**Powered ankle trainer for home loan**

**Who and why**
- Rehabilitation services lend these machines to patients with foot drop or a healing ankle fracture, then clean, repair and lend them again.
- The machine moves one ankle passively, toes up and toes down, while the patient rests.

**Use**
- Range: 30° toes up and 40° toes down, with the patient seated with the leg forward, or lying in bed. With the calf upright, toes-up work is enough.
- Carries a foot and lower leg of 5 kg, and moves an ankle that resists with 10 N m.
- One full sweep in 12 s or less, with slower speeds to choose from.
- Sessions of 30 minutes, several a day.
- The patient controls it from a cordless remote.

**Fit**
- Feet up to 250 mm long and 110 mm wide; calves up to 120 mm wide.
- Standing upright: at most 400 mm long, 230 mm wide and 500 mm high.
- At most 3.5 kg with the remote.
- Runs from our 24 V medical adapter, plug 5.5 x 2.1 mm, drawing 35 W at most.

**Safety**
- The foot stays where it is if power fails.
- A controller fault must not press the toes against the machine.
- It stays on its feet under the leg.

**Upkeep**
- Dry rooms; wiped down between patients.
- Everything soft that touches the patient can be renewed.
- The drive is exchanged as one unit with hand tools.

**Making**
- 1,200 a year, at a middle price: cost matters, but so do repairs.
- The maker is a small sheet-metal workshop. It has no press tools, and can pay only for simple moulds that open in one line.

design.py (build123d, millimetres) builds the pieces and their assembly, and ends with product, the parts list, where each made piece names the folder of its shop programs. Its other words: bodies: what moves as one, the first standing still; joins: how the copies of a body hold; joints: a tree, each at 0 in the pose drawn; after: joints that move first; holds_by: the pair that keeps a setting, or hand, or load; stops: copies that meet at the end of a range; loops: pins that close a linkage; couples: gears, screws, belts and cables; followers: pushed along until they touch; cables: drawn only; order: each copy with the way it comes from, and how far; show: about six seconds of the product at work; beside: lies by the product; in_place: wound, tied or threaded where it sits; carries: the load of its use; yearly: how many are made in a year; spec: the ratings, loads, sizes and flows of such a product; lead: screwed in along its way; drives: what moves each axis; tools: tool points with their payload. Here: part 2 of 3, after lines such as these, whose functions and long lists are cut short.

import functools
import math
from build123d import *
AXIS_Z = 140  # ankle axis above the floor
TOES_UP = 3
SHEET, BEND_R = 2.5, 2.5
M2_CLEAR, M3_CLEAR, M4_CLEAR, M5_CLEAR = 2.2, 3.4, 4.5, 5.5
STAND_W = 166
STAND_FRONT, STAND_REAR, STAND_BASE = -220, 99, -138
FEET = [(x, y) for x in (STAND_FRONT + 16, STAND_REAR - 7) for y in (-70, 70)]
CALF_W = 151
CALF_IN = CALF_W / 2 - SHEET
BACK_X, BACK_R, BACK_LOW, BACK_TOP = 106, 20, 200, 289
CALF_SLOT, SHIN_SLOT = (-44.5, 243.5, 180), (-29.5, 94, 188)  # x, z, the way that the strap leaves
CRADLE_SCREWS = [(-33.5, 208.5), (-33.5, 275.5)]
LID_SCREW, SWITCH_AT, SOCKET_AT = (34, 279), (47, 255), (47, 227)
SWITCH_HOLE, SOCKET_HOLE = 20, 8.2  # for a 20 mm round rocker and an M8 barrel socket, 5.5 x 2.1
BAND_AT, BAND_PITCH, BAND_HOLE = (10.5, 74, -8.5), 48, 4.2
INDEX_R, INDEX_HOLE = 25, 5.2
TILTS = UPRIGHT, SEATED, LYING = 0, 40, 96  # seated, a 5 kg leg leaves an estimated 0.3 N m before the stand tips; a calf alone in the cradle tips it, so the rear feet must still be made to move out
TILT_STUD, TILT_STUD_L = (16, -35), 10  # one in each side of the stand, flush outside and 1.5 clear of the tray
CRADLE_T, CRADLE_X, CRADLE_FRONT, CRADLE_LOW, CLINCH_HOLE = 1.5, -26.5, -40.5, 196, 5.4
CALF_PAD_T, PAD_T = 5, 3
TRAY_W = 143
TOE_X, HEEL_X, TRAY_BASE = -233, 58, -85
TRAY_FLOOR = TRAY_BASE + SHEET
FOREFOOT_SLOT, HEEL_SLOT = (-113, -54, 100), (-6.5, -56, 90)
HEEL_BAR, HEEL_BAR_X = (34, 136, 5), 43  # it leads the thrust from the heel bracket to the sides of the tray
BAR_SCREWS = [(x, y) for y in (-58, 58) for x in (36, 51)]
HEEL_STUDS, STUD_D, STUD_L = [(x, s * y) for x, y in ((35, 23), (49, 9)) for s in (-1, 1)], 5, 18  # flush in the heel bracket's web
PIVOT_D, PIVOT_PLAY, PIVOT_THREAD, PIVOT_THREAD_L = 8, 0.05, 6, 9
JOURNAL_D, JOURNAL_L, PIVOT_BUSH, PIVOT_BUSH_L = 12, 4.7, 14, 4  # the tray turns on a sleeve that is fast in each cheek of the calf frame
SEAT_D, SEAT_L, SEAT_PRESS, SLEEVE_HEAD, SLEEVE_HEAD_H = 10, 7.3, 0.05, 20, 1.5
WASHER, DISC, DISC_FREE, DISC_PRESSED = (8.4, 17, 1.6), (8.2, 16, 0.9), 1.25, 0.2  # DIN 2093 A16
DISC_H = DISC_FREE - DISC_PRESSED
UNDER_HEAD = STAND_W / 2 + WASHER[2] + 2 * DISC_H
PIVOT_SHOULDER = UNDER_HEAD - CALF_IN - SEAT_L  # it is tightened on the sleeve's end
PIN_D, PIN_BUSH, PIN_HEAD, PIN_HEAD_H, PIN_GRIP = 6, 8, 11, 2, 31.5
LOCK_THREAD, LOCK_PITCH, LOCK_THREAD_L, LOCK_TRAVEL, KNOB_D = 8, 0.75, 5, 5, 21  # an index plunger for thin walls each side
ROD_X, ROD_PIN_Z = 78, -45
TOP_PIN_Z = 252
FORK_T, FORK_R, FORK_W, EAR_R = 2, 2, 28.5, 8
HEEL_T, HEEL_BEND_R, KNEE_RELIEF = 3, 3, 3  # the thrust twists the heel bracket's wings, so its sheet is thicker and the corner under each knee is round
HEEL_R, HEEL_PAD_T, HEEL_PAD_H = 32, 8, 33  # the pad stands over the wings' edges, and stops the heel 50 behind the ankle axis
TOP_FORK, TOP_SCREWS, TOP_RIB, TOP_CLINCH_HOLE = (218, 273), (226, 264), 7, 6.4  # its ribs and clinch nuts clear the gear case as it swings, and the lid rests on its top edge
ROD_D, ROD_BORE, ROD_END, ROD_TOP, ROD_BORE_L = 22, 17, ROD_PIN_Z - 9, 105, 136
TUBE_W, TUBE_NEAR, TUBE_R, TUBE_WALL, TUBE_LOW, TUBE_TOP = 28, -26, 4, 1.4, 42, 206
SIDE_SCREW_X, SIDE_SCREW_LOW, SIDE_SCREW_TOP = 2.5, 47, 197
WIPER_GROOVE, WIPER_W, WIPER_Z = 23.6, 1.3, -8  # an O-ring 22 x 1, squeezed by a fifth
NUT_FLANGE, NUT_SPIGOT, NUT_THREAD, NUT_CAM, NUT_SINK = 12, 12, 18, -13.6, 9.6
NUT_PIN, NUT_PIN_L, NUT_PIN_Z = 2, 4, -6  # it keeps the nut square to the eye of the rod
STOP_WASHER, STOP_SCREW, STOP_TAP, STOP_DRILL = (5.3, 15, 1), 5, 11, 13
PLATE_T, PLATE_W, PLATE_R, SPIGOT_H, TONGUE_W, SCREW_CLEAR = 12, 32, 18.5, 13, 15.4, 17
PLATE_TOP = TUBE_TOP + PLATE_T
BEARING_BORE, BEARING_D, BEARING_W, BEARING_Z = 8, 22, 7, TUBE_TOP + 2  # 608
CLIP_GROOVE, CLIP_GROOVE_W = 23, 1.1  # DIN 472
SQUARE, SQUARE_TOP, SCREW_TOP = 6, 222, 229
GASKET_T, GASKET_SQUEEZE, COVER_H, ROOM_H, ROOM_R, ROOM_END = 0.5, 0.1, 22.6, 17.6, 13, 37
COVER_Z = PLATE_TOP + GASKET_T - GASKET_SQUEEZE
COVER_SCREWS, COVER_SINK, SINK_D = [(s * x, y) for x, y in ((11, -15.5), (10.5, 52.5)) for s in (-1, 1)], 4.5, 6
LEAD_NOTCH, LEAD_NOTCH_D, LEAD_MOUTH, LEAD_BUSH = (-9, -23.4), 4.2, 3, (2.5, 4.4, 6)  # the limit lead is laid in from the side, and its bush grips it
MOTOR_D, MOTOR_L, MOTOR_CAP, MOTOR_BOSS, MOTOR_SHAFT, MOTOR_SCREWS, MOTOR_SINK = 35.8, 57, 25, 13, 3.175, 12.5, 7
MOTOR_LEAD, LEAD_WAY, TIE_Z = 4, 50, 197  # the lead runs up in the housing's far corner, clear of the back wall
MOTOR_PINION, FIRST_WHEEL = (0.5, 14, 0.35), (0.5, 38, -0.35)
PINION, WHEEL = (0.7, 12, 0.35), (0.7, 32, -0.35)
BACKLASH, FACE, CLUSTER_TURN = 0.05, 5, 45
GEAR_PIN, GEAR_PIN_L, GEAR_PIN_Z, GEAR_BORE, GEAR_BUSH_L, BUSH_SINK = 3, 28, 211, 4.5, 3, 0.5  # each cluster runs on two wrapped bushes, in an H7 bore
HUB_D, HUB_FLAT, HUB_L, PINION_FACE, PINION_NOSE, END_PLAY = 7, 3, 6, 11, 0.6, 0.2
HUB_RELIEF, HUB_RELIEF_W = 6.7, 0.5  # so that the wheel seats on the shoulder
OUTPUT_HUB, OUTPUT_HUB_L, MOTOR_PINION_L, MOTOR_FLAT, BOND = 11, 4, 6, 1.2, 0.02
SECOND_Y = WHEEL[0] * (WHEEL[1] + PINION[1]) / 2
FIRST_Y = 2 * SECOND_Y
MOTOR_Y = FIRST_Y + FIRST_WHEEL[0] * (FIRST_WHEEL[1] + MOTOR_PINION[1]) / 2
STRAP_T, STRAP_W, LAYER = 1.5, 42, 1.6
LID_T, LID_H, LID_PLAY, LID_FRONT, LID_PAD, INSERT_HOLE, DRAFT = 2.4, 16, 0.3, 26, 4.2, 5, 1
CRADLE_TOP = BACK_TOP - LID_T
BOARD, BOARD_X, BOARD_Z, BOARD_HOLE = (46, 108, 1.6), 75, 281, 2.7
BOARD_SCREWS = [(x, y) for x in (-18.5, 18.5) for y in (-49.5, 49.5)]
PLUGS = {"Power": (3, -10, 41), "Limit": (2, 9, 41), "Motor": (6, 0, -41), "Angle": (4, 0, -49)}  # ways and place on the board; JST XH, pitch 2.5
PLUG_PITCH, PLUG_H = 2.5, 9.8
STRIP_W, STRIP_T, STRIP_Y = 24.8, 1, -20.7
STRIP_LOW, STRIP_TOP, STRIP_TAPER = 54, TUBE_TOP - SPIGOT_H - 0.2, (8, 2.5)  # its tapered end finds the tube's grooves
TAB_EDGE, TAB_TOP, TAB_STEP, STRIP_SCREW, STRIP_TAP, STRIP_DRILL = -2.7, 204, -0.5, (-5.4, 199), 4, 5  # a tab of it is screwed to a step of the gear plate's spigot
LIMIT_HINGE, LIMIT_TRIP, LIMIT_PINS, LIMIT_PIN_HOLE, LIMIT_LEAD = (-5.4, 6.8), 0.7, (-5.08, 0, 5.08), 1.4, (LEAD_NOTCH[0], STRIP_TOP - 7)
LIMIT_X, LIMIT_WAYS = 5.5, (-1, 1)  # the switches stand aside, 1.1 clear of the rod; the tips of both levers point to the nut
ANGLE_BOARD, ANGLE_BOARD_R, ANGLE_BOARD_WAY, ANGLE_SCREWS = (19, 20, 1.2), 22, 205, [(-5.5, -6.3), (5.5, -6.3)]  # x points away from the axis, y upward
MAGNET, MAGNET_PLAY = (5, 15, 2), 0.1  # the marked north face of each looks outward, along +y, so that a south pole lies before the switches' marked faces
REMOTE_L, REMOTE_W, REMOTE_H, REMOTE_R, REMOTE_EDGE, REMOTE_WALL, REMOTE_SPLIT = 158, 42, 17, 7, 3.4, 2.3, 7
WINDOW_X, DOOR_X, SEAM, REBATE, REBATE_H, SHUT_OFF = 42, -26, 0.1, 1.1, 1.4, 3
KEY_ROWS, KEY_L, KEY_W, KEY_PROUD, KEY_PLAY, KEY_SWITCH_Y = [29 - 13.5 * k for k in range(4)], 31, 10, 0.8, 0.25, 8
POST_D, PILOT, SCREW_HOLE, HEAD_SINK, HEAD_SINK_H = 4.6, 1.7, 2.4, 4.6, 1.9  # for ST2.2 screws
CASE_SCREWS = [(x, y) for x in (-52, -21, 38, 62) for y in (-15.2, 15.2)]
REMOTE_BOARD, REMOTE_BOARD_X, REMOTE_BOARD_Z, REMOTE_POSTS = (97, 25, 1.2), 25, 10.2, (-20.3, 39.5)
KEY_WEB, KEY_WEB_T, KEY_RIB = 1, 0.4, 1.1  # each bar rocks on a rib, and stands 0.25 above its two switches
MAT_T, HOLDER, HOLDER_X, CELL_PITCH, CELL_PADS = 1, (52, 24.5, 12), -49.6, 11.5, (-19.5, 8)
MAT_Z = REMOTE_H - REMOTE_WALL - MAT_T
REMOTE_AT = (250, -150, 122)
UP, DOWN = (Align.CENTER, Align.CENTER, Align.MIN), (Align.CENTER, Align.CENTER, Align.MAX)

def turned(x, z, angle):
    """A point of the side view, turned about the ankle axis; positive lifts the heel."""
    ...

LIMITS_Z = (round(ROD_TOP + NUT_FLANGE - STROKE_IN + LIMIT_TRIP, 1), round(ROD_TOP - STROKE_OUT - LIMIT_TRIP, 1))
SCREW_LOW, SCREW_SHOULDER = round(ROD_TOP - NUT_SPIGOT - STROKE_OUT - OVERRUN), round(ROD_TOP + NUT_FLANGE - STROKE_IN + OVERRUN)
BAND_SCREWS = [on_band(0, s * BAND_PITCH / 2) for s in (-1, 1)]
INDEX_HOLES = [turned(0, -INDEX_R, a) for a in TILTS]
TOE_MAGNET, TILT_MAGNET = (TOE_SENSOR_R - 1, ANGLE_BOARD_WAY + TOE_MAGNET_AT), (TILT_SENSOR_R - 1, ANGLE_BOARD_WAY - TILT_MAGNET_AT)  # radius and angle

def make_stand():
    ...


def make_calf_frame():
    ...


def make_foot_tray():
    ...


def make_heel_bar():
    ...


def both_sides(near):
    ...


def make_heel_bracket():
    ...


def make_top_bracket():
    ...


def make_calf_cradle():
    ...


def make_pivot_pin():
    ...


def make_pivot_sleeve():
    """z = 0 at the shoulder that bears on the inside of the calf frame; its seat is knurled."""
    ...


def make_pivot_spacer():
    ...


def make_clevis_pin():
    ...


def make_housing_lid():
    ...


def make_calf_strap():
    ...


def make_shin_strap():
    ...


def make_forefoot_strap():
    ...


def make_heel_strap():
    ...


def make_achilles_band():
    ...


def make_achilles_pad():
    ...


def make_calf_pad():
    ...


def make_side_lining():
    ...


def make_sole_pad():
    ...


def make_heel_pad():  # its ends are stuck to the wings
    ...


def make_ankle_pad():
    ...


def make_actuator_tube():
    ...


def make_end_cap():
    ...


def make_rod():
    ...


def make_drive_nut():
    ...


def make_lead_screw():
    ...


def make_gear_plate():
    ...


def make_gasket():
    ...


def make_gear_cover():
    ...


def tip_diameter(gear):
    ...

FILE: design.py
def teeth(gear):
    """An involute gear of 20 degrees, with a tooth on +x."""
    module, count, shift = gear
    pitch, pressure, tip = module * count / 2, math.radians(20), tip_diameter(gear) / 2
    base, root = pitch * math.cos(pressure), tip - 2.25 * module
    involute = lambda a: math.tan(a) - a
    half = lambda r: (module * (math.pi / 2 + 2 * shift * math.tan(pressure)) - BACKLASH) / (2 * pitch) + involute(pressure) - involute(math.acos(min(base / r, 1)))
    start = max(base, root)
    with BuildSketch() as wheel:
        with BuildLine():
            for k in range(count):
                at = lambda r, side, k=k: turned(r, 0, math.degrees(side * half(r)) + 360 * k / count)
                for side in (-1, 1):
                    ThreePointArc(*[at(r, side) for r in (start, 0.6 * start + 0.4 * tip, tip)])
                    if root < start:
                        Line(at(root, side), at(start, side))
                Line(at(tip, -1), at(tip, 1))
                Line(at(root, 1), at(root, -1, k + 1))
        make_face()
    return wheel.sketch


def d_section(d, flat, play=0):
    """A shaft with a flat, which faces +x."""
    with BuildSketch() as section:
        Circle(d / 2 + play)
        with Locations((flat + play, 0)):
            Rectangle(d, d, align=(Align.MIN, Align.CENTER), mode=Mode.SUBTRACT)
    return section.sketch


def plain_gear(gear, width, bore):
    with BuildPart() as wheel:
        extrude(teeth(gear), width, dir=(0, 0, 1))
        extrude(bore, width, dir=(0, 0, 1), mode=Mode.SUBTRACT)
    return wheel.part


def make_motor_pinion():
    return plain_gear(MOTOR_PINION, MOTOR_PINION_L, d_section(MOTOR_SHAFT, MOTOR_FLAT, BOND))


def make_first_wheel():
    return plain_gear(FIRST_WHEEL, FACE, d_section(HUB_D, HUB_FLAT, BOND))


def make_second_wheel():
    return plain_gear(WHEEL, FACE, d_section(HUB_D, HUB_FLAT, BOND))


def make_cluster_pinion():
    with BuildPart() as pinion:
        Cylinder(HUB_D / 2, HUB_L + PINION_FACE + PINION_NOSE, align=UP)
        chamfer(pinion.edges().group_by(Axis.Z)[0], 0.4)
        with BuildSketch(Plane.XY.offset(HUB_L)):
            Circle(HUB_D)
            Circle(HUB_RELIEF / 2, mode=Mode.SUBTRACT)
        extrude(amount=-HUB_RELIEF_W, mode=Mode.SUBTRACT)
        with Locations((HUB_FLAT, 0)):
            Box(HUB_D, HUB_D, HUB_L, align=(Align.MIN, Align.CENTER, Align.MIN), mode=Mode.SUBTRACT)
        extrude(Plane.XY.offset(HUB_L) * teeth(PINION), PINION_FACE, dir=(0, 0, 1))
        Hole(GEAR_BORE / 2)
        chamfer(pinion.edges().filter_by(GeomType.CIRCLE).filter_by(lambda edge: abs(edge.radius - GEAR_BORE / 2) < 0.01), 0.25)
    return pinion.part


def make_output_gear():
    with BuildPart() as gear:
        Cylinder(OUTPUT_HUB / 2, OUTPUT_HUB_L, align=UP)
        extrude(Plane.XY.offset(OUTPUT_HUB_L) * teeth(WHEEL), FACE, dir=(0, 0, 1))
        Box(SQUARE + 0.04, SQUARE + 0.04, 30, mode=Mode.SUBTRACT)
    return gear.part


# ---------------------------------------------------------------- boards

def bare_board(size, holes, d):
    with BuildPart() as board:
        with BuildSketch():
            Rectangle(*size[:2])
            with Locations(*holes):
                Circle(d / 2, mode=Mode.SUBTRACT)
        extrude(amount=size[2])
    return board.part


STRIP = (STRIP_TOP - STRIP_LOW, STRIP_W, STRIP_T)
STRIP_MIDDLE = (STRIP_TOP + STRIP_LOW) / 2
STRIP_OUTLINE = [(z - STRIP_MIDDLE, x) for z, x in [*both_sides([(STRIP_LOW + STRIP_TAPER[0], STRIP_W / 2), (STRIP_LOW, STRIP_W / 2 - STRIP_TAPER[1])]), (TAB_TOP, -STRIP_W / 2), (TAB_TOP, TAB_EDGE),
                                                    (STRIP_TOP + 1, TAB_EDGE), (STRIP_TOP, TAB_EDGE + 1), (STRIP_TOP, STRIP_W / 2)]]
STRIP_HOLE = (STRIP_SCREW[1] - STRIP_MIDDLE, STRIP_SCREW[0])


def make_main_board():
    return bare_board(BOARD, BOARD_SCREWS, BOARD_HOLE)


def make_limit_strip():
    with BuildPart() as strip:
        with BuildSketch():
            Polygon(*STRIP_OUTLINE, align=None)
            with Locations(*[(z - STRIP_MIDDLE + pin, LIMIT_X) for z in LIMITS_Z for pin in LIMIT_PINS]):
                Circle(LIMIT_PIN_HOLE / 2, mode=Mode.SUBTRACT)
            with Locations(STRIP_HOLE):
                Circle(M2_CLEAR / 2, mode=Mode.SUBTRACT)
        extrude(amount=STRIP_T)
    return strip.part


def make_angle_board():
    return bare_board(ANGLE_BOARD, ANGLE_SCREWS, M2_CLEAR)


def make_remote_board():
    return bare_board(REMOTE_BOARD, [(x - REMOTE_BOARD_X, 0) for x in REMOTE_POSTS], SCREW_HOLE)


# ---------------------------------------------------------------- remote

@functools.cache
def remote_half(side, inset):
    """The case above (1) or below (-1) its joint, less inset all round."""
    depth = (REMOTE_H - REMOTE_SPLIT if side > 0 else REMOTE_SPLIT) - inset
    with BuildPart() as half:
        with BuildSketch(Plane.XY.offset(REMOTE_SPLIT)):
            RectangleRounded(REMOTE_L - 2 * inset, REMOTE_W - 2 * inset, REMOTE_R - inset)
        extrude(amount=side * depth, taper=SHUT_OFF if inset else DRAFT)
        fillet(half.edges().group_by(Axis.Z)[-1 if side > 0 else 0], REMOTE_EDGE - inset)
    return half.part


def remote_joint(outer, inner, height):
    """The tongue or rebate of the joint, between those insets."""
    with BuildPart() as tongue:
        with BuildSketch(Plane.XY.offset(REMOTE_SPLIT)):
            for edge, mode in ((outer, Mode.ADD), (inner, Mode.SUBTRACT)):
                RectangleRounded(REMOTE_L - 2 * edge, REMOTE_W - 2 * edge, REMOTE_R - edge, mode=mode)
        extrude(amount=height)
    return tongue.part


def remote_shell(side, start, end):
    screws = [(x, y) for x, y in CASE_SCREWS if start < x < end]
    with BuildPart() as shell:
        add(remote_half(side, 0))
        add(remote_half(side, REMOTE_WALL), mode=Mode.SUBTRACT)
        if side > 0:
            add(remote_joint(REBATE, REMOTE_WALL + 1, REBATE_H), mode=Mode.SUBTRACT)
            with Locations(*[(x, y, REMOTE_SPLIT) for x, y in screws]):
                Cone(POST_D / 2 - 0.1, POST_D / 2, REMOTE_H - REMOTE_SPLIT - 1, align=UP)
                Cone(PILOT / 2 + 0.04, PILOT / 2 - 0.06, REMOTE_H - REMOTE_SPLIT - REMOTE_WALL, align=UP, mode=Mode.SUBTRACT)
        else:
            add(remote_joint(REBATE + SEAM, REMOTE_WALL, REBATE_H - 0.2))
            with Locations(*[(x, y, 1) for x, y in screws]):
                Cone(POST_D / 2 + 0.1, POST_D / 2, REMOTE_SPLIT - 1, align=UP)
                Cylinder(HEAD_SINK / 2 + 1.1, 1.9, align=UP)
            with Locations(*screws):
                Cylinder(HEAD_SINK / 2, HEAD_SINK_H, align=UP, mode=Mode.SUBTRACT)
                Cone(SCREW_HOLE / 2 - 0.02, SCREW_HOLE / 2 + 0.07, REMOTE_SPLIT, align=UP, mode=Mode.SUBTRACT)
        with BuildSketch(Plane.XY.offset(REMOTE_SPLIT)):
            with Locations(((start + end) / 2, 0)):
                Rectangle(end - start, 2 * REMOTE_W)
        extrude(amount=REMOTE_H, both=True, taper=DRAFT, mode=Mode.INTERSECT)
    return shell.part


def key_outlines(play):
    with BuildSketch() as keys:
        with Locations(*[(x, 0) for x in KEY_ROWS]):
            SlotOverall(KEY_L + 2 * play, KEY_W + 2 * play, rotation=90)
    return keys.sketch


def make_remote_top():
    with BuildPart() as top:
        add(remote_shell(1, -REMOTE_L, WINDOW_X))
        extrude(Plane.XY.offset(REMOTE_H - REMOTE_WALL) * key_outlines(KEY_PLAY), REMOTE_WALL, mode=Mode.SUBTRACT)
    return top.part


def make_remote_window():  # smoked, so that the digits shine through
    return remote_shell(1, WINDOW_X + SEAM, REMOTE_L)


def make_remote_bottom():
    with BuildPart() as bottom:
        add(remote_shell(-1, DOOR_X, REMOTE_L))
        with Locations(*[(x, 0, REMOTE_BOARD_Z) for x in REMOTE_POSTS]):
            Cone(POST_D / 2 + 0.1, POST_D / 2 - 0.05, REMOTE_BOARD_Z - 1, align=DOWN)
            Cone(PILOT / 2 - 0.07, PILOT / 2 + 0.04, REMOTE_BOARD_Z - REMOTE_WALL, align=DOWN, mode=Mode.SUBTRACT)
    return bottom.part


def make_battery_door():
    return remote_shell(-1, -REMOTE_L, DOOR_X - SEAM)


def make_keypad():
    pitch, middle = KEY_ROWS[0] - KEY_ROWS[1], (KEY_ROWS[0] + KEY_ROWS[-1]) / 2
    length, rib_h = 3 * pitch + KEY_W + 2 * (KEY_WEB + KEY_RIB), MAT_Z - REMOTE_BOARD_Z - REMOTE_BOARD[2]
    with BuildPart() as pad:
        with BuildSketch(Plane.XY.offset(MAT_Z)):
            with Locations((middle, 0)):
                RectangleRounded(length, KEY_L + 2 * KEY_WEB + 1.4, 7)
        extrude(amount=MAT_T)
        extrude(Plane.XY.offset(MAT_Z + KEY_WEB_T) * key_outlines(KEY_WEB), MAT_T, mode=Mode.SUBTRACT)
        extrude(Plane.XY.offset(MAT_Z) * key_outlines(0), MAT_T + REMOTE_WALL + KEY_PROUD)
        fillet(pad.edges().group_by(Axis.Z)[-1], 0.6)
        with Locations(*[(middle + x, 0, MAT_Z) for x in (-pitch, 0, pitch)]):  # ribs and end feet hold the mat against the shell
            Box(KEY_RIB, REMOTE_BOARD[1] - 3, rib_h, align=DOWN)
        with Locations((middle, 0, MAT_Z)):
            with GridLocations(length - KEY_RIB, 9, 2, 2):
                Box(KEY_RIB, 4, rib_h, align=DOWN)
        with Locations(*[(x, 0, MAT_Z) for x in KEY_ROWS]):
            Box(KEY_W - 2, 2 * KEY_RIB, rib_h, align=DOWN)
    return pad.part


# ---------------------------------------------------------------- bought parts

def revolved(*profile):
    with BuildPart() as part:
        with BuildSketch(Plane.XZ):
            Polygon(*profile, align=None)
        revolve(axis=Axis.Z)
    return part.part


def ring(bore, outside, height):
    return revolved((bore / 2, 0), (outside / 2, 0), (outside / 2, height), (bore / 2, height))


def make_gear_bush():
    """As pressed in, with 0.03 of play on its pin."""
    r, bore = GEAR_BORE / 2, (GEAR_PIN + 0.03) / 2
    return revolved((bore, 0), (r - 0.2, 0), (r, 0.5), (r, GEAR_BUSH_L - 0.5), (r - 0.2, GEAR_BUSH_L), (bore, GEAR_BUSH_L))


def screw(d, length, head, height, crown, key=0):
    """A screw with a hexagon socket for that key, or else a cross recess."""
    with BuildPart() as part:
        Cylinder(head / 2, height, align=UP)
        fillet(part.edges().group_by(Axis.Z)[-1], crown)
        Cylinder(d / 2, length, align=DOWN)
        with BuildSketch(Plane.XY.offset(height)):
            if key:
                RegularPolygon(key / 2, 6, major_radius=False)
            else:
                for angle in (0, 90):
                    Rectangle(0.5 * head, 0.12 * head, rotation=angle)
        extrude(amount=-0.6 * height, mode=Mode.SUBTRACT)
    return part.part


def nut(d, flats, height, collar=0):
    with BuildPart() as part:
        with BuildSketch():
            RegularPolygon(flats / 2, 6, major_radius=False)
        extrude(amount=height)
        if collar:
            Cylinder(0.45 * flats, height + collar, align=UP)
        Hole(d / 2)
    return part.part


def clinch_nut(d, shank, outside):
    return revolved((d / 2, -0.9), (shank / 2, -0.9), (shank / 2, 0), (outside / 2, 0), (outside / 2, 2), (d / 2, 2))


def flanged_bush(bore, outside, length, flange):
    return revolved((bore / 2, 1), (flange / 2, 1), (flange / 2, 0), (outside / 2, 0), (outside / 2, 1.5 - length), (outside / 2 - 0.3, 1 - length), (bore / 2, 1 - length))


def make_disc_spring():
    """As it is fitted; its outer edge stands on z = 0."""
    bore, outside, thickness = DISC
    return revolved((outside / 2, 0), (outside / 2, thickness), (bore / 2, DISC_H), (bore / 2, DISC_H - thickness))


def make_band_nut():
    with BuildPart() as post:
        Cylinder(4.5, 1.2, align=UP)
        fillet(post.edges().group_by(Axis.Z)[-1], 0.9)
        Cylinder(2, 3.5, align=DOWN)
        with Locations((0, 0, 1.2)):
            Box(9, 0.8, 1.2, mode=Mode.SUBTRACT)
        Hole(1.5)
    return post.part


def make_magnet():
    with BuildPart() as magnet:
        Box(*MAGNET, align=UP)
    return magnet.part


def make_e_clip():
    with BuildPart() as clip:
        with BuildSketch():
            Circle(5.5)
            Circle(2.5, mode=Mode.SUBTRACT)
            Polygon((0, -1.6), (6, -2.6), (6, 2.6), (0, 1.6), align=None, mode=Mode.SUBTRACT)
        extrude(amount=0.7)
    return clip.part


def make_circlip():
    outer = CLIP_GROOVE / 2
    with BuildPart() as clip:
        with BuildSketch():
            Circle(outer)
            with Locations((0, -0.5)):
                Circle(outer - 2, mode=Mode.SUBTRACT)
            with Locations((-4.4, -8.2), (4.4, -8.2)):
                Circle(1.9)
                Circle(1, mode=Mode.SUBTRACT)  # for the pliers
            Rectangle(5.1, 2 * outer, align=(Align.CENTER, Align.MAX), mode=Mode.SUBTRACT)
        extrude(amount=1)
    return clip.part


def make_wiper():
    with BuildPart() as wiper:
        Torus((ROD_D + WIPER_GROOVE) / 4, 0.5)
    return wiper.part


def make_motor():
    with BuildPart() as motor:
        Cylinder(MOTOR_D / 2, MOTOR_L, align=DOWN)
        fillet(motor.edges().group_by(Axis.Z)[-1], 1)
        Cylinder(MOTOR_BOSS / 2, 4.5, align=UP)
        with Locations((0, 0, 4.5)):
            Hole(MOTOR_SHAFT / 2 + 0.02, 12)
        with GridLocations(2 * MOTOR_SCREWS, 0, 2, 1):
            Hole(1.5, 4)
    return motor.part


def make_motor_cap():
    with BuildPart() as cap:
        with Locations((0, 0, -MOTOR_L)):
            Cylinder(MOTOR_D / 2, MOTOR_CAP, align=DOWN)
        fillet(cap.edges().group_by(Axis.Z)[0], 1)
    return cap.part


def make_motor_shaft():
    with BuildPart() as shaft:
        with Locations((0, 0, PLATE_T + END_PLAY + 0.5)):
            Cylinder(MOTOR_SHAFT / 2, 20, align=DOWN)
        extrude(d_section(MOTOR_SHAFT, MOTOR_FLAT), 19, dir=(0, 0, 1))
    return shaft.part


def make_lead_tie():
    """Drawn tight round the motor and its lead."""
    can, lead = MOTOR_D / 2, MOTOR_LEAD / 2 + 0.1
    a = math.acos((can - lead) / (can + lead))
    with BuildPart() as tie:
        with BuildSketch():
            for grow, mode in ((1.2, Mode.ADD), (0, Mode.SUBTRACT)):
                Circle(can + grow, mode=mode)
                with Locations((can + lead, 0)):
                    Circle(lead + grow, mode=mode)
                Polygon(*[(x + (r + grow) * math.cos(a), s * (r + grow) * math.sin(a)) for x, r, s in ((0, can, -1), (can + lead, lead, -1), (can + lead, lead, 1), (0, can, 1))], align=None, mode=mode)
        extrude(amount=1.8, both=True)
        with Locations((0, -can - 2.5, 0)):
            Box(6.4, 4.6, 6.2)
    return tie.part


def make_limit_switch():
    """It stands on z = 0; the lever's hinge lies toward -x."""
    with BuildPart() as case:
        Box(12.8, 5.8, 6.5, align=UP)
        with Locations(Location((LIMIT_HINGE[0], 0, LIMIT_HINGE[1]), (90, 0, 0))):
            Cylinder(0.65, 5.8)
            Cylinder(0.66, 3.4, mode=Mode.SUBTRACT)
            Cylinder(0.28, 5.8, mode=Mode.SUBTRACT)
        with Locations(*[(x, 0) for x in LIMIT_PINS]):
            Box(0.5, 1.2, 2.3, align=DOWN)  # cropped after soldering, to clear the tube
    return case.part


def make_limit_lever():
    with BuildPart() as lever:
        with Locations(Location((LIMIT_HINGE[0], 0, LIMIT_HINGE[1]), (0, -12.5, 0))):
            Cylinder(0.6, 3.2, rotation=(90, 0, 0))
            Cylinder(0.25, 5.6, rotation=(90, 0, 0))
            with Locations((5.4, 0, 0)):
                Box(10.8, 3.2, 0.3)
    return lever.part


def make_switch_body():
    r = SWITCH_HOLE / 2 - 0.15
    with BuildPart() as body:
        Cylinder(11.5, 2, align=UP)
        fillet(body.edges().group_by(Axis.Z)[-1], 1)
        Cylinder(r, 14, align=DOWN)
        with BuildSketch(Plane.XZ):
            Polygon((r - 1, -2.2), (r, -2.2), (r + 0.9, -3.6), (r - 0.2, -13), (r - 1, -13), align=None)  # sprung wings
            mirror(about=Plane.YZ)
        extrude(amount=1.5, both=True)
        Sphere(8.5, mode=Mode.SUBTRACT)
        with Locations(*[(0, y, -14) for y in (-5.5, 0, 5.5)]):
            Box(4.8, 0.8, 8, align=DOWN)
    return body.part


def make_switch_rocker():
    with BuildPart() as rocker:
        with Locations(Rot(10, 0, 0)):
            Sphere(8.3)
            with Locations((0, 0, -4)):
                Box(20, 20, 8, align=DOWN, mode=Mode.SUBTRACT)
            for side, align in ((1, Align.MIN), (-1, Align.MAX)):
                with Locations(Location((0, 0, 1.8), (side * 10, 0, 0))):
                    Box(25, 25, 16, align=(Align.CENTER, align, Align.MIN), mode=Mode.SUBTRACT)
    return rocker.part


def make_socket():
    return revolved((0, -13), (3.25, -13), (3.25, -8), (4, -8), (4, 0), (5, 0), (5, 2), (2.85, 2), (2.85, -7), (1, -7), (1, 0.5), (0, 0.5))


def make_lock_body():
    return revolved((2.55, -LOCK_THREAD_L), (LOCK_THREAD / 2, -LOCK_THREAD_L), (LOCK_THREAD / 2, 0), (7.5, 0), (7.5, 9), (2.55, 9))


def make_lock_pin():
    tip = -LOCK_THREAD_L - LOCK_TRAVEL
    return revolved((0, tip), (2.1, tip), (2.5, tip + 0.4), (2.5, 11), (1.5, 11), (1.5, 15.2), (0, 15.2))


def make_lock_knob():
    with BuildPart() as knob:
        add(revolved((7.7, 2), (9, 2), (9, 6), (KNOB_D / 2, 10), (KNOB_D / 2, 15), (1.5, 15), (1.5, 11), (2.5, 11), (2.5, 9), (7.7, 9)))
        fillet(knob.edges().group_by(Axis.Z)[-1].sort_by(SortBy.RADIUS)[-1], 2)
    return knob.part


def make_header(ways):
    with BuildPart() as header:
        Box(ways * PLUG_PITCH + 2.4, 5.75, 7, align=UP)
        with Locations((0, 0, 2)):
            Box(ways * PLUG_PITCH + 0.8, 4.2, 5, align=UP, mode=Mode.SUBTRACT)
            with Locations((0, 2.5, 0)):
                Box(1.2, 1, 5, align=UP, mode=Mode.SUBTRACT)  # keyway
    return header.part


def make_plug(ways):
    with BuildPart() as plug:
        with Locations((0, 0, 2)):
            Box(ways * PLUG_PITCH + 0.7, 4.1, PLUG_H - 2, align=UP)
            with Locations((0, 2.3, 0)):
                Box(1, 0.8, PLUG_H - 2, align=UP)  # key
    return plug.part


def make_cell_holder():
    length, width, height = HOLDER
    with BuildPart() as holder:
        Box(length, width, height, align=UP)
        fillet(holder.edges().filter_by(Axis.Z), 1)
        with Locations((0, 0, 1.5)):
            Box(length - 3, width - 2.2, height, align=UP, mode=Mode.SUBTRACT)
            Box(length - 3, 1, 3, align=UP)
        with Locations((0, 0, height)):
            Box(length / 2, 2 * width, height, mode=Mode.SUBTRACT)  # room for fingers
        for way in (-1, 1):
            with Locations(Location((way * (length / 2 - 1.5), way * CELL_PITCH / 2, 6.65), (0, -90 * way, 0))):
                Cylinder(2, 0.9, align=UP)  # plus contact
                with Locations((0, 0, length - 3)):
                    Cone(2, 3.2, 3.8, align=DOWN)  # minus spring
    return holder.part


def make_cell():
    return revolved((0, 0), (5.15, 0), (5.15, 43.1), (1.85, 43.1), (1.85, 44.3), (0, 44.3))


# ---------------------------------------------------------------- places

ANKLE = Pos(0, 0, AXIS_Z)
TRAY = ANKLE * Rot(0, TOES_UP, 0)
ON_BOARD = Pos(BOARD_X, 0, AXIS_Z + BOARD_Z) * Rot(180, 0, 0)
REMOTE = Pos(*REMOTE_AT[:2]) * Rot(0, 0, REMOTE_AT[2])
IN_HOLDER = REMOTE * Pos(HOLDER_X, 0, REMOTE_H - REMOTE_WALL) * Rot(180, 0, 0)
SIDES = (-1, 1)
FLIP = Rot(180, 0, 0)


def sideways(x, z, y, way, frame=ANKLE):
    """A place on a wall, with z pointing along way * y."""
    return frame * Pos(x, y, z) * Rot(-90 * way, 0, 0)


def far_side(radius, angle, y, frame=ANKLE):
    """A place on a far wall, with x pointing away from the axis and z along y."""
    return frame * Rot(0, -angle, 0) * sideways(radius, 0, y, 1, Pos())


def across(x, z, way, frame=ANKLE):
    """A strap's place, with x along the way that it leaves its slots."""
    return frame * Pos(x, 0, z) * Rot(0, -way, 0)


def on_screw(z, y=0, x=0):
    return Pos(ROD_X + x, y, AXIS_Z + z)


def spot(x, y, z):
    return [x, y, AXIS_Z + z]


LIMITS = [on_screw(z, STRIP_Y, LIMIT_X) * Location(Plane((0, 0, 0), (0, 0, way), (0, 1, 0))) for z, way in zip(LIMITS_Z, LIMIT_WAYS)]
ON_ANGLE_BOARD = far_side(ANGLE_BOARD_R, ANGLE_BOARD_WAY, CALF_W / 2)
FORK_PINS = [(ROD_X, ROD_PIN_Z), (ROD_X, TOP_PIN_Z)]
CLUSTER_LOW, CLUSTER_TOP = PLATE_TOP + END_PLAY, COVER_Z + ROOM_H - END_PLAY
OUTPUT_Z = BEARING_Z + BEARING_W
CLUSTER = Rot(0, 0, CLUSTER_TURN)
IN_MESH = Rot(0, 0, (180 - (CLUSTER_TURN - 90) * FIRST_WHEEL[1]) / MOTOR_PINION[1] - 90)

if __name__ == "__main__":
    pivot_pin, lining, pinion, clevis_pin, e_clip = make_pivot_pin(), make_side_lining(), make_cluster_pinion(), make_clevis_pin(), make_e_clip()
    lock_body, lock_pin, lock_knob, limit_switch, limit_lever, cell = make_lock_body(), make_lock_pin(), make_lock_knob(), make_limit_switch(), make_limit_lever(), make_cell()
    pivot_bush, pin_bush, gear_bush = flanged_bush(JOURNAL_D, PIVOT_BUSH, PIVOT_BUSH_L, 20), flanged_bush(PIN_D, PIN_BUSH, 4, 12), make_gear_bush()
    sleeve, spacer, pivot_washer, disc_spring, ankle_pad = make_pivot_sleeve(), make_pivot_spacer(), ring(*WASHER), make_disc_spring(), make_ankle_pad()
    heel_nut, band_nut, heel_stud, magnet = nut(5, 8, 4.7, 1.5), make_band_nut(), revolved((0, 0), (STUD_D / 2, 0), (STUD_D / 2, STUD_L - 0.6), (1.9, STUD_L), (0, STUD_L)), make_magnet()
    stop_screw, bracket_screw, heel_screw = [screw(5, length, 9.5, 2.75, 2.3, 3) for length in (10, 8, 16)]
    cradle_screw, lid_screw = [screw(4, length, 7.6, 2.2, 1.8, 2.5) for length in (6, 8)]
    band_screw, tube_screw, motor_screw = [screw(3, length, 5.6, 2.4, 1.3) for length in (4, 6, 8)]
    sensor_screw = screw(2, 4, 4, 1.6, 0.8)
    tilt_stud = revolved((0, 0), (STUD_D / 2, 0), (STUD_D / 2, TILT_STUD_L - 0.6), (1.9, TILT_STUD_L), (0, TILT_STUD_L))
    cover_screw = screw(3, 25, 5.5, 3, 0.3, 2.5)
    board_screw, case_screw = screw(2.2, 6.5, 4.2, 1.8, 0.8), screw(2.2, 9.5, 4.2, 1.8, 0.8)
    foot, gear_pin, insert = revolved((0, 0), (0, -2), (5, -2), (6, 0)), revolved((0, 0), (1.2, 0), (1.5, 0.3), (1.5, GEAR_PIN_L - 0.3), (1.2, GEAR_PIN_L), (0, GEAR_PIN_L)), revolved((2, 0), (2, -5), (2.5, -5), (2.5, 0))
    cradle_nut, bracket_nut = clinch_nut(4, CLINCH_HOLE, 7.9), clinch_nut(5, TOP_CLINCH_HOLE, 8.7)
    on_washer, under_bar = STAND_W / 2 + WASHER[2], TRAY_BASE - HEEL_BAR[2]
    assembly = Compound(children=[
        ANKLE * make_stand(),  # Stand-1
        *[ANKLE * Pos(x, y, STAND_BASE) * foot for x, y in FEET],  # Rubber foot
        *[sideways(*TILT_STUD, s * STAND_W / 2, -s) * tilt_stud for s in SIDES],  # Tilt stop
        far_side(*TILT_MAGNET, STAND_W / 2 - SHEET) * magnet,  # Magnet-1
        *[sideways(0, 0, s * UNDER_HEAD, s) * pivot_pin for s in SIDES],  # Pivot pin
        *[sideways(0, 0, s * y, s * way) * disc_spring for s in SIDES for y, way in ((on_washer, 1), (UNDER_HEAD, -1))],  # Disc spring
        *[sideways(0, 0, s * STAND_W / 2, s) * pivot_washer for s in SIDES],  # Pivot washer
        *[sideways(0, 0, s * CALF_W / 2, s) * spacer for s in SIDES],  # Pivot spacer
        *[sideways(0, 0, s * CALF_IN, s) * sleeve for s in SIDES],  # Pivot sleeve
        *[sideways(*INDEX_HOLES[0], s * STAND_W / 2, s) * lock_body for s in SIDES],  # Index plunger body
        *[sideways(*INDEX_HOLES[0], s * STAND_W / 2, s) * lock_pin for s in SIDES],  # Index plunger pin
        *[sideways(*INDEX_HOLES[0], s * STAND_W / 2, s) * lock_knob for s in SIDES],  # Index plunger knob
        ANKLE * make_calf_frame(),  # Calf frame-1
        ANKLE * make_calf_cradle(),  # Calf cradle-1
        *[sideways(x, z, s * (CALF_IN - CRADLE_T), -s) * cradle_nut for s in SIDES for x, z in CRADLE_SCREWS],  # Clinch nut
        *[sideways(x, z, s * CALF_W / 2, s) * cradle_screw for s in SIDES for x, z in CRADLE_SCREWS],  # Cradle screw
        ANKLE * Pos(CRADLE_X, 0, (CRADLE_LOW + CRADLE_TOP) / 2) * make_calf_pad(),  # Calf pad-1
        *[sideways(0, 0, y, -1) * lining for y in (PAD_T - CALF_IN, CALF_IN)],  # Side lining

        across(*CALF_SLOT) * make_calf_strap(),  # Calf strap-1
        across(*SHIN_SLOT) * make_shin_strap(),  # Shin strap-1
        across(*BAND_AT) * make_achilles_band(),  # Achilles band-1
        sideways(0, 0, 0, -1) * make_achilles_pad(),  # Achilles pad-1
        *[sideways(x, z, s * CALF_W / 2, s) * band_screw for s in SIDES for x, z in BAND_SCREWS],  # Band screw
        *[sideways(x, z, s * (CALF_IN - STRAP_T), -s) * band_nut for s in SIDES for x, z in BAND_SCREWS],  # Band nut
        ON_ANGLE_BOARD * make_angle_board(),  # Angle board-1
        *[ON_ANGLE_BOARD * Pos(x, y, ANGLE_BOARD[2]) * sensor_screw for x, y in ANGLE_SCREWS],  # Angle board screw
        ANKLE * make_top_bracket(),  # Top bracket-1
        *[ANKLE * Pos(BACK_X, 0, z) * Rot(0, 90, 0) * bracket_screw for z in TOP_SCREWS],  # Bracket screw
        *[ANKLE * Pos(BACK_X - SHEET - FORK_T, 0, z) * Rot(0, -90, 0) * bracket_nut for z in TOP_SCREWS],  # Bracket nut
        ANKLE * make_housing_lid(),  # Housing lid-1
        *[sideways(*LID_SCREW, s * CALF_IN, s) * insert for s in SIDES],  # Lid insert
        *[sideways(*LID_SCREW, s * CALF_W / 2, s) * lid_screw for s in SIDES],  # Lid screw
        ON_BOARD * make_main_board(),  # Main board-1
        *[ON_BOARD * Pos(x, y, BOARD[2]) * board_screw for x, y in BOARD_SCREWS],  # Board screw
        ON_BOARD * Pos(*PLUGS["Power"][1:], BOARD[2]) * make_header(PLUGS["Power"][0]),  # Power header-1
        ON_BOARD * Pos(*PLUGS["Power"][1:], BOARD[2]) * make_plug(PLUGS["Power"][0]),  # Power plug-1
        ON_BOARD * Pos(*PLUGS["Limit"][1:], BOARD[2]) * make_header(PLUGS["Limit"][0]),  # Limit header-1
        ON_BOARD * Pos(*PLUGS["Limit"][1:], BOARD[2]) * make_plug(PLUGS["Limit"][0]),  # Limit plug-1
        ON_BOARD * Pos(*PLUGS["Motor"][1:], BOARD[2]) * make_header(PLUGS["Motor"][0]),  # Motor header-1
        ON_BOARD * Pos(*PLUGS["Motor"][1:], BOARD[2]) * make_plug(PLUGS["Motor"][0]),  # Motor plug-1
        ON_BOARD * Pos(*PLUGS["Angle"][1:], BOARD[2]) * make_header(PLUGS["Angle"][0]),  # Angle header-1
        ON_BOARD * Pos(*PLUGS["Angle"][1:], BOARD[2]) * make_plug(PLUGS["Angle"][0]),  # Angle plug-1
        sideways(*SWITCH_AT, -CALF_W / 2, -1) * make_switch_body(),  # Power switch-1
        sideways(*SWITCH_AT, -CALF_W / 2, -1) * make_switch_rocker(),  # Power switch rocker-1
        sideways(*SOCKET_AT, -CALF_W / 2, -1) * make_socket(),  # Power socket-1
        sideways(*SOCKET_AT, -CALF_IN, 1) * nut(8, 13, 4),  # Socket nut-1
        TRAY * make_foot_tray(),  # Foot tray-1
        *[sideways(0, 0, s * TRAY_W / 2, s) * pivot_bush for s in SIDES],  # Pivot bush
        far_side(*TOE_MAGNET, TRAY_W / 2 - MAGNET[2], TRAY) * magnet,  # Magnet-2
        TRAY * Pos(0, 0, TRAY_FLOOR) * make_sole_pad(),  # Sole pad-1
        TRAY * Pos(0, 0, TRAY_FLOOR + HEEL_T + PAD_T + HEEL_PAD_H / 2) * make_heel_pad(),  # Heel pad-1
        *[sideways(0, 0, s * (TRAY_W / 2 - SHEET), -s) * ankle_pad for s in SIDES],  # Ankle pad
        across(*FOREFOOT_SLOT, TRAY) * make_forefoot_strap(),  # Forefoot strap-1
        across(*HEEL_SLOT, TRAY) * make_heel_strap(),  # Heel strap-1
        TRAY * make_heel_bracket(),  # Heel bracket-1
        TRAY * Pos(0, 0, under_bar) * make_heel_bar(),  # Heel bar-1
        *[TRAY * Pos(x, y, TRAY_FLOOR) * heel_screw for x, y in BAR_SCREWS],  # Heel screw
        *[TRAY * Pos(x, y, TRAY_FLOOR + HEEL_T) * FLIP * heel_stud for x, y in HEEL_STUDS],  # Heel stud
        *[TRAY * Pos(x, y, under_bar) * FLIP * heel_nut for x, y in BAR_SCREWS + HEEL_STUDS],  # Heel nut
        *[sideways(x, z, s * (FORK_W / 2 - FORK_T), -s) * pin_bush for x, z in FORK_PINS for s in SIDES],  # Pin bush
        *[sideways(x, z, -PIN_GRIP / 2, -1) * clevis_pin for x, z in FORK_PINS],  # Clevis pin
        *[sideways(x, z, PIN_GRIP / 2 + 0.025, 1) * Rot(0, 0, turn) * e_clip for (x, z), turn in zip(FORK_PINS, (180, 0))],  # Pin clip
        on_screw(TUBE_TOP) * make_gear_plate(),  # Gear plate-1
        on_screw(PLATE_TOP) * make_gasket(),  # Gasket-1
        on_screw(COVER_Z) * make_gear_cover(),  # Gear cover-1
        *[on_screw(COVER_Z + COVER_H - COVER_SINK, y, x) * cover_screw for x, y in COVER_SCREWS],  # Cover screw
        on_screw(TUBE_TOP + 0.5, *LEAD_NOTCH[::-1]) * ring(*LEAD_BUSH),  # Lead bush-1
        on_screw(TUBE_TOP, MOTOR_Y) * make_motor(),  # Motor-1
        on_screw(TUBE_TOP, MOTOR_Y) * make_motor_cap(),  # Motor encoder cap-1
        on_screw(TUBE_TOP, MOTOR_Y) * IN_MESH * make_motor_shaft(),  # Motor shaft-1
        *[on_screw(PLATE_TOP - MOTOR_SINK, MOTOR_Y, s * MOTOR_SCREWS) * motor_screw for s in SIDES],  # Motor screw
        on_screw(TIE_Z, MOTOR_Y) * Rot(0, 0, LEAD_WAY) * make_lead_tie(),  # Lead tie-1
        on_screw(CLUSTER_LOW + 0.5, MOTOR_Y) * IN_MESH * make_motor_pinion(),  # Motor pinion-1
        *[on_screw(GEAR_PIN_Z, y) * gear_pin for y in (FIRST_Y, SECOND_Y)],  # Gear pin
        on_screw(CLUSTER_LOW, FIRST_Y) * CLUSTER * pinion,  # Cluster pinion-1
        *[on_screw(z, y) * gear_bush for y in (FIRST_Y, SECOND_Y) for z in (CLUSTER_LOW + BUSH_SINK, CLUSTER_TOP - BUSH_SINK - GEAR_BUSH_L)],  # Gear bush
        on_screw(CLUSTER_LOW + HUB_L - FACE, FIRST_Y) * CLUSTER * make_first_wheel(),  # First wheel-1
        on_screw(CLUSTER_TOP, SECOND_Y) * CLUSTER * FLIP * pinion,  # Cluster pinion-2
        on_screw(CLUSTER_TOP - HUB_L, SECOND_Y) * CLUSTER * make_second_wheel(),  # Second wheel-1
        on_screw(OUTPUT_Z) * make_output_gear(),  # Output gear-1
        on_screw(OUTPUT_Z + OUTPUT_HUB_L + FACE) * nut(6, 10, 3),  # Gear nut, thread lock-1
        on_screw(0) * make_lead_screw(),  # Lead screw-1
        on_screw(SCREW_LOW) * FLIP * ring(*STOP_WASHER),  # Stop washer-1
        on_screw(SCREW_LOW - STOP_WASHER[2]) * FLIP * stop_screw,  # Stop screw-1
        on_screw(BEARING_Z) * ring(BEARING_BORE, 12.5, BEARING_W),  # Bearing inner ring-1
        on_screw(BEARING_Z) * ring(12.6, BEARING_D, BEARING_W),  # Bearing outer ring-1
        on_screw(OUTPUT_Z + 0.05) * make_circlip(),  # Circlip-1
        on_screw(ROD_TOP) * make_drive_nut(),  # Drive nut-1
        on_screw(ROD_END) * make_rod(),  # Rod-1
        on_screw(ROD_TOP + NUT_PIN_Z, 0, ROD_D / 2 - 0.2) * Rot(0, -90, 0) * ring(1.2, NUT_PIN, NUT_PIN_L),  # Nut pin-1
        on_screw(TUBE_LOW) * make_actuator_tube(),  # Actuator tube-1
        on_screw(TUBE_LOW) * make_end_cap(),  # End cap-1
        on_screw(TUBE_LOW + WIPER_Z) * make_wiper(),  # Wiper ring-1
        sideways(ROD_X + SIDE_SCREW_X, SIDE_SCREW_TOP, TUBE_NEAR, -1) * tube_screw,  # Tube screw-1
        sideways(ROD_X + SIDE_SCREW_X, SIDE_SCREW_LOW, TUBE_NEAR, -1) * case_screw,  # Cap screw-1
        on_screw(STRIP_MIDDLE, STRIP_Y - STRIP_T) * Location(Plane((0, 0, 0), (0, 0, 1), (0, 1, 0))) * make_limit_strip(),  # Limit strip-1
        sideways(ROD_X + STRIP_SCREW[0], STRIP_SCREW[1], STRIP_Y - STRIP_T, -1) * sensor_screw,  # Strip screw-1
        *[place * limit_switch for place in LIMITS],  # Limit switch
        *[place * limit_lever for place in LIMITS],  # Limit switch lever
        REMOTE * make_remote_bottom(),  # Remote bottom-1
        REMOTE * make_remote_top(),  # Remote top-1
        REMOTE * make_remote_window(),  # Remote window-1
        REMOTE * make_battery_door(),  # Battery door-1
        REMOTE * make_keypad(),  # Keypad-1
        REMOTE * Pos(REMOTE_BOARD_X, 0, REMOTE_BOARD_Z) * make_remote_board(),  # Remote board-1
        *[REMOTE * Pos(x, 0, REMOTE_BOARD_Z + REMOTE_BOARD[2]) * board_screw for x in REMOTE_POSTS],  # Board screw
        *[REMOTE * Pos(x, y, HEAD_SINK_H) * FLIP * case_screw for x, y in CASE_SCREWS],  # Remote screw
        IN_HOLDER * make_cell_holder(),  # Cell holder-1
        *[IN_HOLDER * Pos(-way * 20.7, way * CELL_PITCH / 2, 6.65) * Rot(0, 90 * way, 0) * cell for way in SIDES],  # Cell
    ])


def copies(name, *numbers):
    return [f"{name}-{n}" for n in numbers or (1,)]


def each(*names):
    return [f"{name}-1" for name in names]


def both(*names):
    return [copy for name in names for copy in copies(name, 1, 2)]


def made(name, material, finish, **more):
    return {name: {"folder": name.lower().replace(" ", "_"), "material": material, "finish": finish, **more}}


def unit(bought, material, finish, grams, **more):
    return {"bought": bought, "material": material, "finish": finish, "grams": grams, **more}


def thread(male, d, pitch, start, end):
    return {"male": male, "d": d, "pitch": pitch, "from": list(start), "to": list(end)}


def put(parts, way, travel):
    return {"put": [parts] if isinstance(parts, str) else parts, "from": list(way), "travel": travel}


def on_plug(name, way=0):
    ways, x, y = PLUGS[name]
    return ["calf", spot(BOARD_X + x + way * PLUG_PITCH, -y, BOARD_Z - BOARD[2] - PLUG_H), [0, 0, 1]]


def on_far_cheek(x, z, y, way):
    return ["calf", spot(x, y, z), way]


def by_motor(radius, z, way):
    x, y = turned(radius, 0, LEAD_WAY)
    return ["actuator", spot(ROD_X + x, MOTOR_Y + y, z), way]


def in_remote(x, y, z, way):
    return ["stand", list((REMOTE * Pos(x, y, z)).position), [*turned(*way[:2], REMOTE_AT[2]), way[2]]]


X, Y, Z, BACK, NEAR, BELOW = (1, 0, 0), (0, 1, 0), (0, 0, 1), (-1, 0, 0), (0, -1, 0), (0, 0, -1)
SOLE_UP = (math.sin(math.radians(TOES_UP)), 0, math.cos(math.radians(TOES_UP)))
SOLE_DOWN = tuple(-v for v in SOLE_UP)
SHEET_ALLOY, WHITE, BLUE, BLACK = "aluminium 5052-H32", "white paint", "#1238a0 fabric", "black fabric"
MOTOR = "brushed DC motor 555 with D shaft, Hall encoder and suppression capacitors, 24 V, 4000 rpm, 0.035 N m, 15 W"
PLUNGER = "mini index plunger for thin walls, M8x0.75 x 5, pin 5, travel 5, with rest position"
LIMIT = "lever microswitch 12.8 x 5.8 x 6.5, changeover, 3 A, PCB pins"
SWITCH = "lit round rocker switch, hole 20, 24 V lamp, 10 A"
UNLOCKED = {"near lock": LOCK_TRAVEL, "far lock": LOCK_TRAVEL}
LOCKED = {"near lock": 0, "far lock": 0}
TILTED = {**UNLOCKED, "tilt": SEATED}
SWITCH_TABS_Y, SOCKET_TAGS_Y = 22 - CALF_W / 2, 13 - CALF_W / 2

product = {
    "name": "Powered ankle rehabilitation trainer with remote control",
    "yearly": 1200,
    "pieces": {
        **made("Stand", SHEET_ALLOY, WHITE, threads=[thread(False, LOCK_THREAD, LOCK_PITCH, (0, s * STAND_W / 2, -INDEX_R), (0, s * (STAND_W / 2 - SHEET), -INDEX_R)) for s in SIDES]),
        **made("Calf frame", SHEET_ALLOY, WHITE),
        **made("Foot tray", SHEET_ALLOY, WHITE),
        **made("Calf cradle", SHEET_ALLOY, WHITE),
        **made("Heel bracket", "structural steel S355", WHITE),  # both brackets are of the cold-forming sheet S355MC, EN 10149-2
        **made("Top bracket", "structural steel S355", WHITE),
        **made("Pivot pin", "stainless steel 303", "stainless steel", threads=[thread(True, PIVOT_THREAD, 1, (0, 0, -PIVOT_SHOULDER - PIVOT_THREAD_L), (0, 0, -PIVOT_SHOULDER - 1.5))]),
        **made("Pivot sleeve", "stainless steel 303", "stainless steel", threads=[thread(False, PIVOT_THREAD, 1, (0, 0, SEAT_L), (0, 0, -JOURNAL_L - SLEEVE_HEAD_H))]),
        **made("Pivot spacer", "acetal (POM)", "white plastic"),
        **made("Clevis pin", "free-cutting steel 11SMnPb30", "blackened steel"),
        **made("Heel bar", SHEET_ALLOY, "aluminium"),
        **made("Housing lid", "ABS V0", "white plastic"),
        **made("Calf pad", "foam", BLUE),
        **made("Side lining", "foam", BLUE),
        **made("Sole pad", "foam", BLUE),
        **made("Heel pad", "foam", "light grey fabric"),
        **made("Ankle pad", "foam", BLUE),
        **made("Achilles pad", "foam", BLUE),
        **made("Calf strap", "fabric", BLACK),
        **made("Shin strap", "fabric", BLACK),
        **made("Forefoot strap", "fabric", BLACK),
        **made("Heel strap", "fabric", BLACK),
        **made("Achilles band", "fabric", BLACK),
        **made("Gear plate", "aluminium 6061-T6", "aluminium"),
        **made("Gear cover", "aluminium 6061-T6", "aluminium"),
        **made("Gasket", "rubber NBR", "black rubber"),
        **made("Motor pinion", "brass C360", "brass"),
        **made("Cluster pinion", "alloy steel 42CrMo4", "blackened steel"),
        **made("First wheel", "free-cutting steel 11SMnPb30", "blackened steel"),
        **made("Second wheel", "steel C45", "blackened steel"),
        **made("Output gear", "steel C45", "blackened steel"),
        **made("Lead screw", "steel C45", "blackened steel"),
        **made("Drive nut", "acetal (POM)", "white plastic", threads=[thread(True, NUT_THREAD, 1, (0, 0, -NUT_SPIGOT), (0, 0, -2))]),
        **made("Rod", "aluminium 6061-T6", "polished aluminium", threads=[thread(False, NUT_THREAD, 1, (0, 0, ROD_TOP - ROD_END), (0, 0, ROD_TOP - ROD_END - NUT_SPIGOT - 2))]),
        **made("Actuator tube", "aluminium 6063-T6", "aluminium"),
        **made("End cap", "acetal (POM)", "black plastic"),
        **made("Limit strip", "FR4", "green"),
        **made("Angle board", "FR4", "green"),
        **made("Main board", "FR4", "green"),
        **made("Remote board", "FR4", "green"),
        **made("Remote top", "ABS", "white plastic"),
        **made("Remote bottom", "ABS", "white plastic"),
        **made("Battery door", "ABS", "white plastic"),
        **made("Remote window", "PC", "#08080e plastic"),
        **made("Keypad", "silicone", "white silicone"),
        "Rubber foot": {"bought": "FOOT 12x2"},
        "Pivot washer": unit("hardened flat washer 8.4 x 17 x 1.6, 300 HV", "steel", "zinc steel", 2.2),
        "Disc spring": unit("disc spring DIN 2093 A, 16 x 8.2 x 0.9, 1010 N", "spring steel 51CrV4", "blackened steel", 1.05),
        "Pivot bush": unit("flanged plain bush 12 x 14 x 4, flange 20, plastic", "filled pa6 with solid lubricant", "dark grey plastic", 0.47),
        "Magnet": unit("neodymium block magnet N42, 15 x 5 x 2, magnetised through its thickness, north face marked", "neodymium", "nickel", 1.1),
        "Pin bush": unit("flanged plain bush 6 x 8 x 4, flange 12, plastic", "filled pa6 with solid lubricant", "white plastic", 0.2),
        "Index plunger body": unit(PLUNGER, "steel", "zinc steel", 10, threads=[thread(True, LOCK_THREAD, LOCK_PITCH, (0, 0, 0), (0, 0, -LOCK_THREAD_L))]),
        "Index plunger pin": unit(PLUNGER, "stainless steel", "stainless steel", 3),
        "Index plunger knob": unit(PLUNGER, "pa6", "black plastic", 3),
        "Clinch nut": {"bought": "CLINCH M4"},
        "Cradle screw": {"bought": "ISO7380 M4x6", "finish": "stainless steel"},
        "Lid screw": {"bought": "ISO7380 M4x8", "finish": "stainless steel"},
        "Lid insert": {"bought": "INSERT M4x5"},
        "Band screw": {"bought": "ISO7045 M3x4"},
        "Band nut": unit("sleeve nut of a binding screw, M3, barrel 4 x 3.5, flat slotted head 9, brass", "brass", "nickel", 0.7, threads=[thread(False, 3, 0.5, (0, 0, -3.5), (0, 0, 0.6))]),
        "Bracket screw": {"bought": "ISO7380 M5x8", "finish": "stainless steel"},
        "Heel screw": {"bought": "ISO7380 M5x16", "finish": "stainless steel"},
        "Heel stud": {"bought": f"STUD M{STUD_D}x{STUD_L}"},
        "Tilt stop": {"bought": f"STUD M{STUD_D}x{TILT_STUD_L}"},
        "Stop screw": {"bought": "ISO7380 M5x10"},
        "Stop washer": unit("large or penny washer ISO7093 M5, 15 x 1, zinc steel", "mild steel", "zinc steel", 1.21),
        "Angle board screw": {"bought": "ISO7045 M2x4"},
        "Strip screw": {"bought": "ISO7045 M2x4"},
        "Bracket nut": {"bought": "CLINCH M5"},
        "Heel nut": {"bought": "ISO7040 M5"},
        "Board screw": {"bought": "TAPPING 2.2x6.5"},
        "Remote screw": {"bought": "TAPPING 2.2x9.5"},
        "Cap screw": {"bought": "TAPPING 2.2x9.5"},
        "Tube screw": {"bought": "ISO7045 M3x6"},
        "Motor screw": {"bought": "ISO7045 M3x8"},
        "Cover screw": {"bought": "ISO4762 M3x25"},
        "Gear nut, thread lock": {"bought": "ISO4035 M6"},
        "Gear pin": unit("hardened dowel pin ISO 8734 3 x 28", "bearing steel 100Cr6", "steel", 1.6),
        "Gear bush": unit("wrapped composite bush 3 x 4.5 x 3", "mild steel strip with sintered bronze and PTFE lining", "tin-plated steel", 0.2),
        "Nut pin": unit("slotted spring pin ISO 8752 2 x 4, heavy duty", "spring steel", "blackened steel", 0.06),
        "Pin clip": {"bought": "DIN6799 5"},
        "Bearing inner ring": {"bought": "BEARING 608"},
        "Bearing outer ring": {"bought": "BEARING 608"},
        "Circlip": unit("bore circlip DIN 472 22 x 1, groove 23 x 1.1", "spring steel", "blackened steel", 1.1, flexible=True),
        "Lead bush": unit("cable bush, silicone sleeve 2.5 x 4.4 x 6", "silicone", "black rubber", 0.07),
        "Lead tie": unit("cable tie 3.6 x 200, nylon, 180 N", "pa66", "black plastic", 0.96, flexible=True),
        "Wiper ring": {"bought": "ORING 22x1"},
        "Motor": unit(MOTOR, "steel", "zinc steel", 205, threads=[thread(False, 3, 0.5, (s * MOTOR_SCREWS, 0, 0), (s * MOTOR_SCREWS, 0, -4)) for s in SIDES]),
        "Motor encoder cap": unit(MOTOR, "pa6", "dark grey plastic", 12),
        "Motor shaft": unit(MOTOR, "steel", "steel", 2),
        "Limit switch": unit(LIMIT, "pbt", "black plastic", 0.5),
        "Limit switch lever": unit(LIMIT, "stainless steel 301", "stainless steel", 0.1),
        "Power switch": unit(SWITCH, "pa6", "black plastic", 4.6),
        "Power switch rocker": unit(SWITCH, "pc", "#10b884 plastic", 1.6),
        "Power socket": {"bought": "JACK 5.5x2.1", "finish": "black plastic"},
        "Socket nut": {"bought": "ISO4035 M8x1"},
        **{f"{name} header": unit(f"JST XH header, {ways} ways, 3 A", "pa6", "white plastic", 0.4) for name, (ways, x, y) in PLUGS.items()},
        **{f"{name} plug": unit(f"JST XH crimp plug, {ways} ways, keyed, 3 A", "pa6", "white plastic", 0.4) for name, (ways, x, y) in PLUGS.items()},
        "Cell holder": unit("battery holder 2 x AAA, 52 x 24.5 x 12, spring contacts, leads, 3 V", "ABS", "black plastic", 5.5),
        "Cell": {"bought": "CELL AAA"},
    },
    "bodies": {
        "stand": [*each("Stand", "Magnet"), *both("Tilt stop")],
        "calf": [*each("Calf frame", "Calf cradle", "Calf pad", "Calf strap", "Shin strap", "Achilles band", "Achilles pad", "Top bracket", "Housing lid", "Main board", "Angle board", "Power switch", "Power socket", "Socket nut"),
                 *both("Side lining", "Bracket screw", "Bracket nut", "Lid insert", "Lid screw", "Angle board screw", "Pivot sleeve", "Pivot spacer", "Pivot washer", "Pivot pin"),
                 *[f"{name} {part}-1" for name in PLUGS for part in ("header", "plug")],
                 *[copy for name in ("Clinch nut", "Cradle screw", "Band screw", "Band nut", "Board screw", "Disc spring") for copy in copies(name, 1, 2, 3, 4)], *copies("Pin bush", 3, 4), "Clevis pin-2", "Pin clip-2"],
        "foot": [*each("Foot tray", "Sole pad", "Heel pad", "Forefoot strap", "Heel strap", "Heel bracket", "Heel bar", "Clevis pin", "Pin clip"), *both("Pivot bush", "Pin bush", "Ankle pad"), "Magnet-2",
                 *copies("Heel screw", 1, 2, 3, 4), *copies("Heel stud", 1, 2, 3, 4), *copies("Heel nut", *range(1, 9))],
        "actuator": [*each("Gear plate", "Gasket", "Gear cover", "Lead bush", "Lead tie", "Motor", "Motor encoder cap", "Bearing outer ring", "Circlip", "Actuator tube", "End cap", "Wiper ring", "Tube screw", "Cap screw",
                           "Limit strip", "Strip screw"), *both("Motor screw", "Gear pin", "Limit switch"), *copies("Cover screw", 1, 2, 3, 4)],
        "rod": each("Rod", "Drive nut", "Nut pin"),
        "screw": each("Lead screw", "Output gear", "Gear nut, thread lock", "Bearing inner ring", "Stop washer", "Stop screw"),
        "second cluster": ["Cluster pinion-2", "Second wheel-1", *copies("Gear bush", 3, 4)],
        "first cluster": ["Cluster pinion-1", "First wheel-1", *both("Gear bush")],
        "rotor": each("Motor shaft", "Motor pinion"),
        "upper lever": ["Limit switch lever-1"],
        "lower lever": ["Limit switch lever-2"],
        "near knob": each("Index plunger pin", "Index plunger knob"),
        "far knob": ["Index plunger pin-2", "Index plunger knob-2"],
        "rocker": ["Power switch rocker-1"],
    },
    "joins": [
        *[[copy, "Stand-1", "glue"] for copy in copies("Rubber foot", 1, 2, 3, 4)],
        *[[copy, "Stand-1", "press"] for copy in both("Tilt stop")],
        *[[copy, "Calf cradle-1", "press"] for copy in copies("Clinch nut", 1, 2, 3, 4)],
        *[[copy, "Heel bracket-1", "press"] for copy in copies("Heel stud", 1, 2, 3, 4)],
        *[[f"Pivot sleeve-{n}", copy, "press"] for n in (1, 2) for copy in ("Calf frame-1", f"Pivot spacer-{n}")],
        ["Magnet-1", "Stand-1", "glue"], ["Magnet-2", "Foot tray-1", "glue"],  # both with the marked north face toward the far side's outside, +y
        ["Achilles pad-1", "Achilles band-1", "sew"],
        ["Heel pad-1", "Heel bracket-1", "glue"], *[[copy, "Foot tray-1", "glue"] for copy in both("Ankle pad")],
        ["Calf pad-1", "Calf cradle-1", "glue"], ["Sole pad-1", "Foot tray-1", "glue"], *[[copy, "Calf frame-1", "glue"] for copy in both("Side lining")],  # self-adhesive, and peeled off to be renewed
        *[[copy, "Calf frame-1", "tie"] for copy in each("Calf strap", "Shin strap")], ["Forefoot strap-1", "Foot tray-1", "tie"],  # round a bar at each end, and closed there by hook and loop
        ["Heel strap-1", "Foot tray-1", "tie"],  # threaded through both slots and closed on itself by hook and loop
        *[[copy, "Housing lid-1", "press"] for copy in both("Lid insert")],  # knurled, and melted in with a hot tip
        *[[f"{name} header-1", "Main board-1", "solder"] for name in PLUGS],
        *[[f"{name} plug-1", f"{name} header-1", "press"] for name in PLUGS],  # pushed in by hand and held by a friction latch
        ["Power switch-1", "Calf frame-1", "snap"],
        *[[copy, "Foot tray-1", "press"] for copy in both("Pivot bush")],
        *[[copy, "Heel bracket-1", "press"] for copy in copies("Pin bush", 1, 2)],
        *[[copy, "Top bracket-1", "press"] for copy in [*copies("Pin bush", 3, 4), *both("Bracket nut")]],
        *[[copy, "Gear plate-1", "press"] for copy in [*both("Gear pin"), *each("Lead bush")]],
        *[[f"Gear bush-{n}", f"Cluster pinion-{(n + 1) // 2}", "press"] for n in (1, 2, 3, 4)],
        *[["Nut pin-1", copy, "press"] for copy in each("Rod", "Drive nut")], ["Lead tie-1", "Motor-1", "tie"],
        ["Motor pinion-1", "Motor shaft-1", "glue"], ["First wheel-1", "Cluster pinion-1", "glue"], ["Second wheel-1", "Cluster pinion-2", "glue"],  # retaining compound; the flats carry the torque
        *[[f"Cradle screw-{n}", f"Clinch nut-{n}", "glue"] for n in (1, 2, 3, 4)], *[[f"Bracket screw-{n}", f"Bracket nut-{n}", "glue"] for n in (1, 2)],  # thread lock, here and on the next four lines
        *[[f"Band screw-{n}", f"Band nut-{n}", "glue"] for n in (1, 2, 3, 4)], *[[f"Pivot pin-{n}", f"Pivot sleeve-{n}", "glue"] for n in (1, 2)], ["Stop screw-1", "Lead screw-1", "glue"],
        *[[copy, "Stand-1", "glue"] for copy in both("Index plunger body")], *[[copy, "Calf frame-1", "glue"] for copy in both("Angle board screw")], ["Strip screw-1", "Gear plate-1", "glue"],
        *[[copy, "Gear plate-1", "glue"] for copy in [*each("Tube screw"), *copies("Cover screw", 1, 2, 3, 4)]],
        *[[copy, "Motor-1", "glue"] for copy in both("Motor screw")], ["Gear nut, thread lock-1", "Lead screw-1", "glue"],
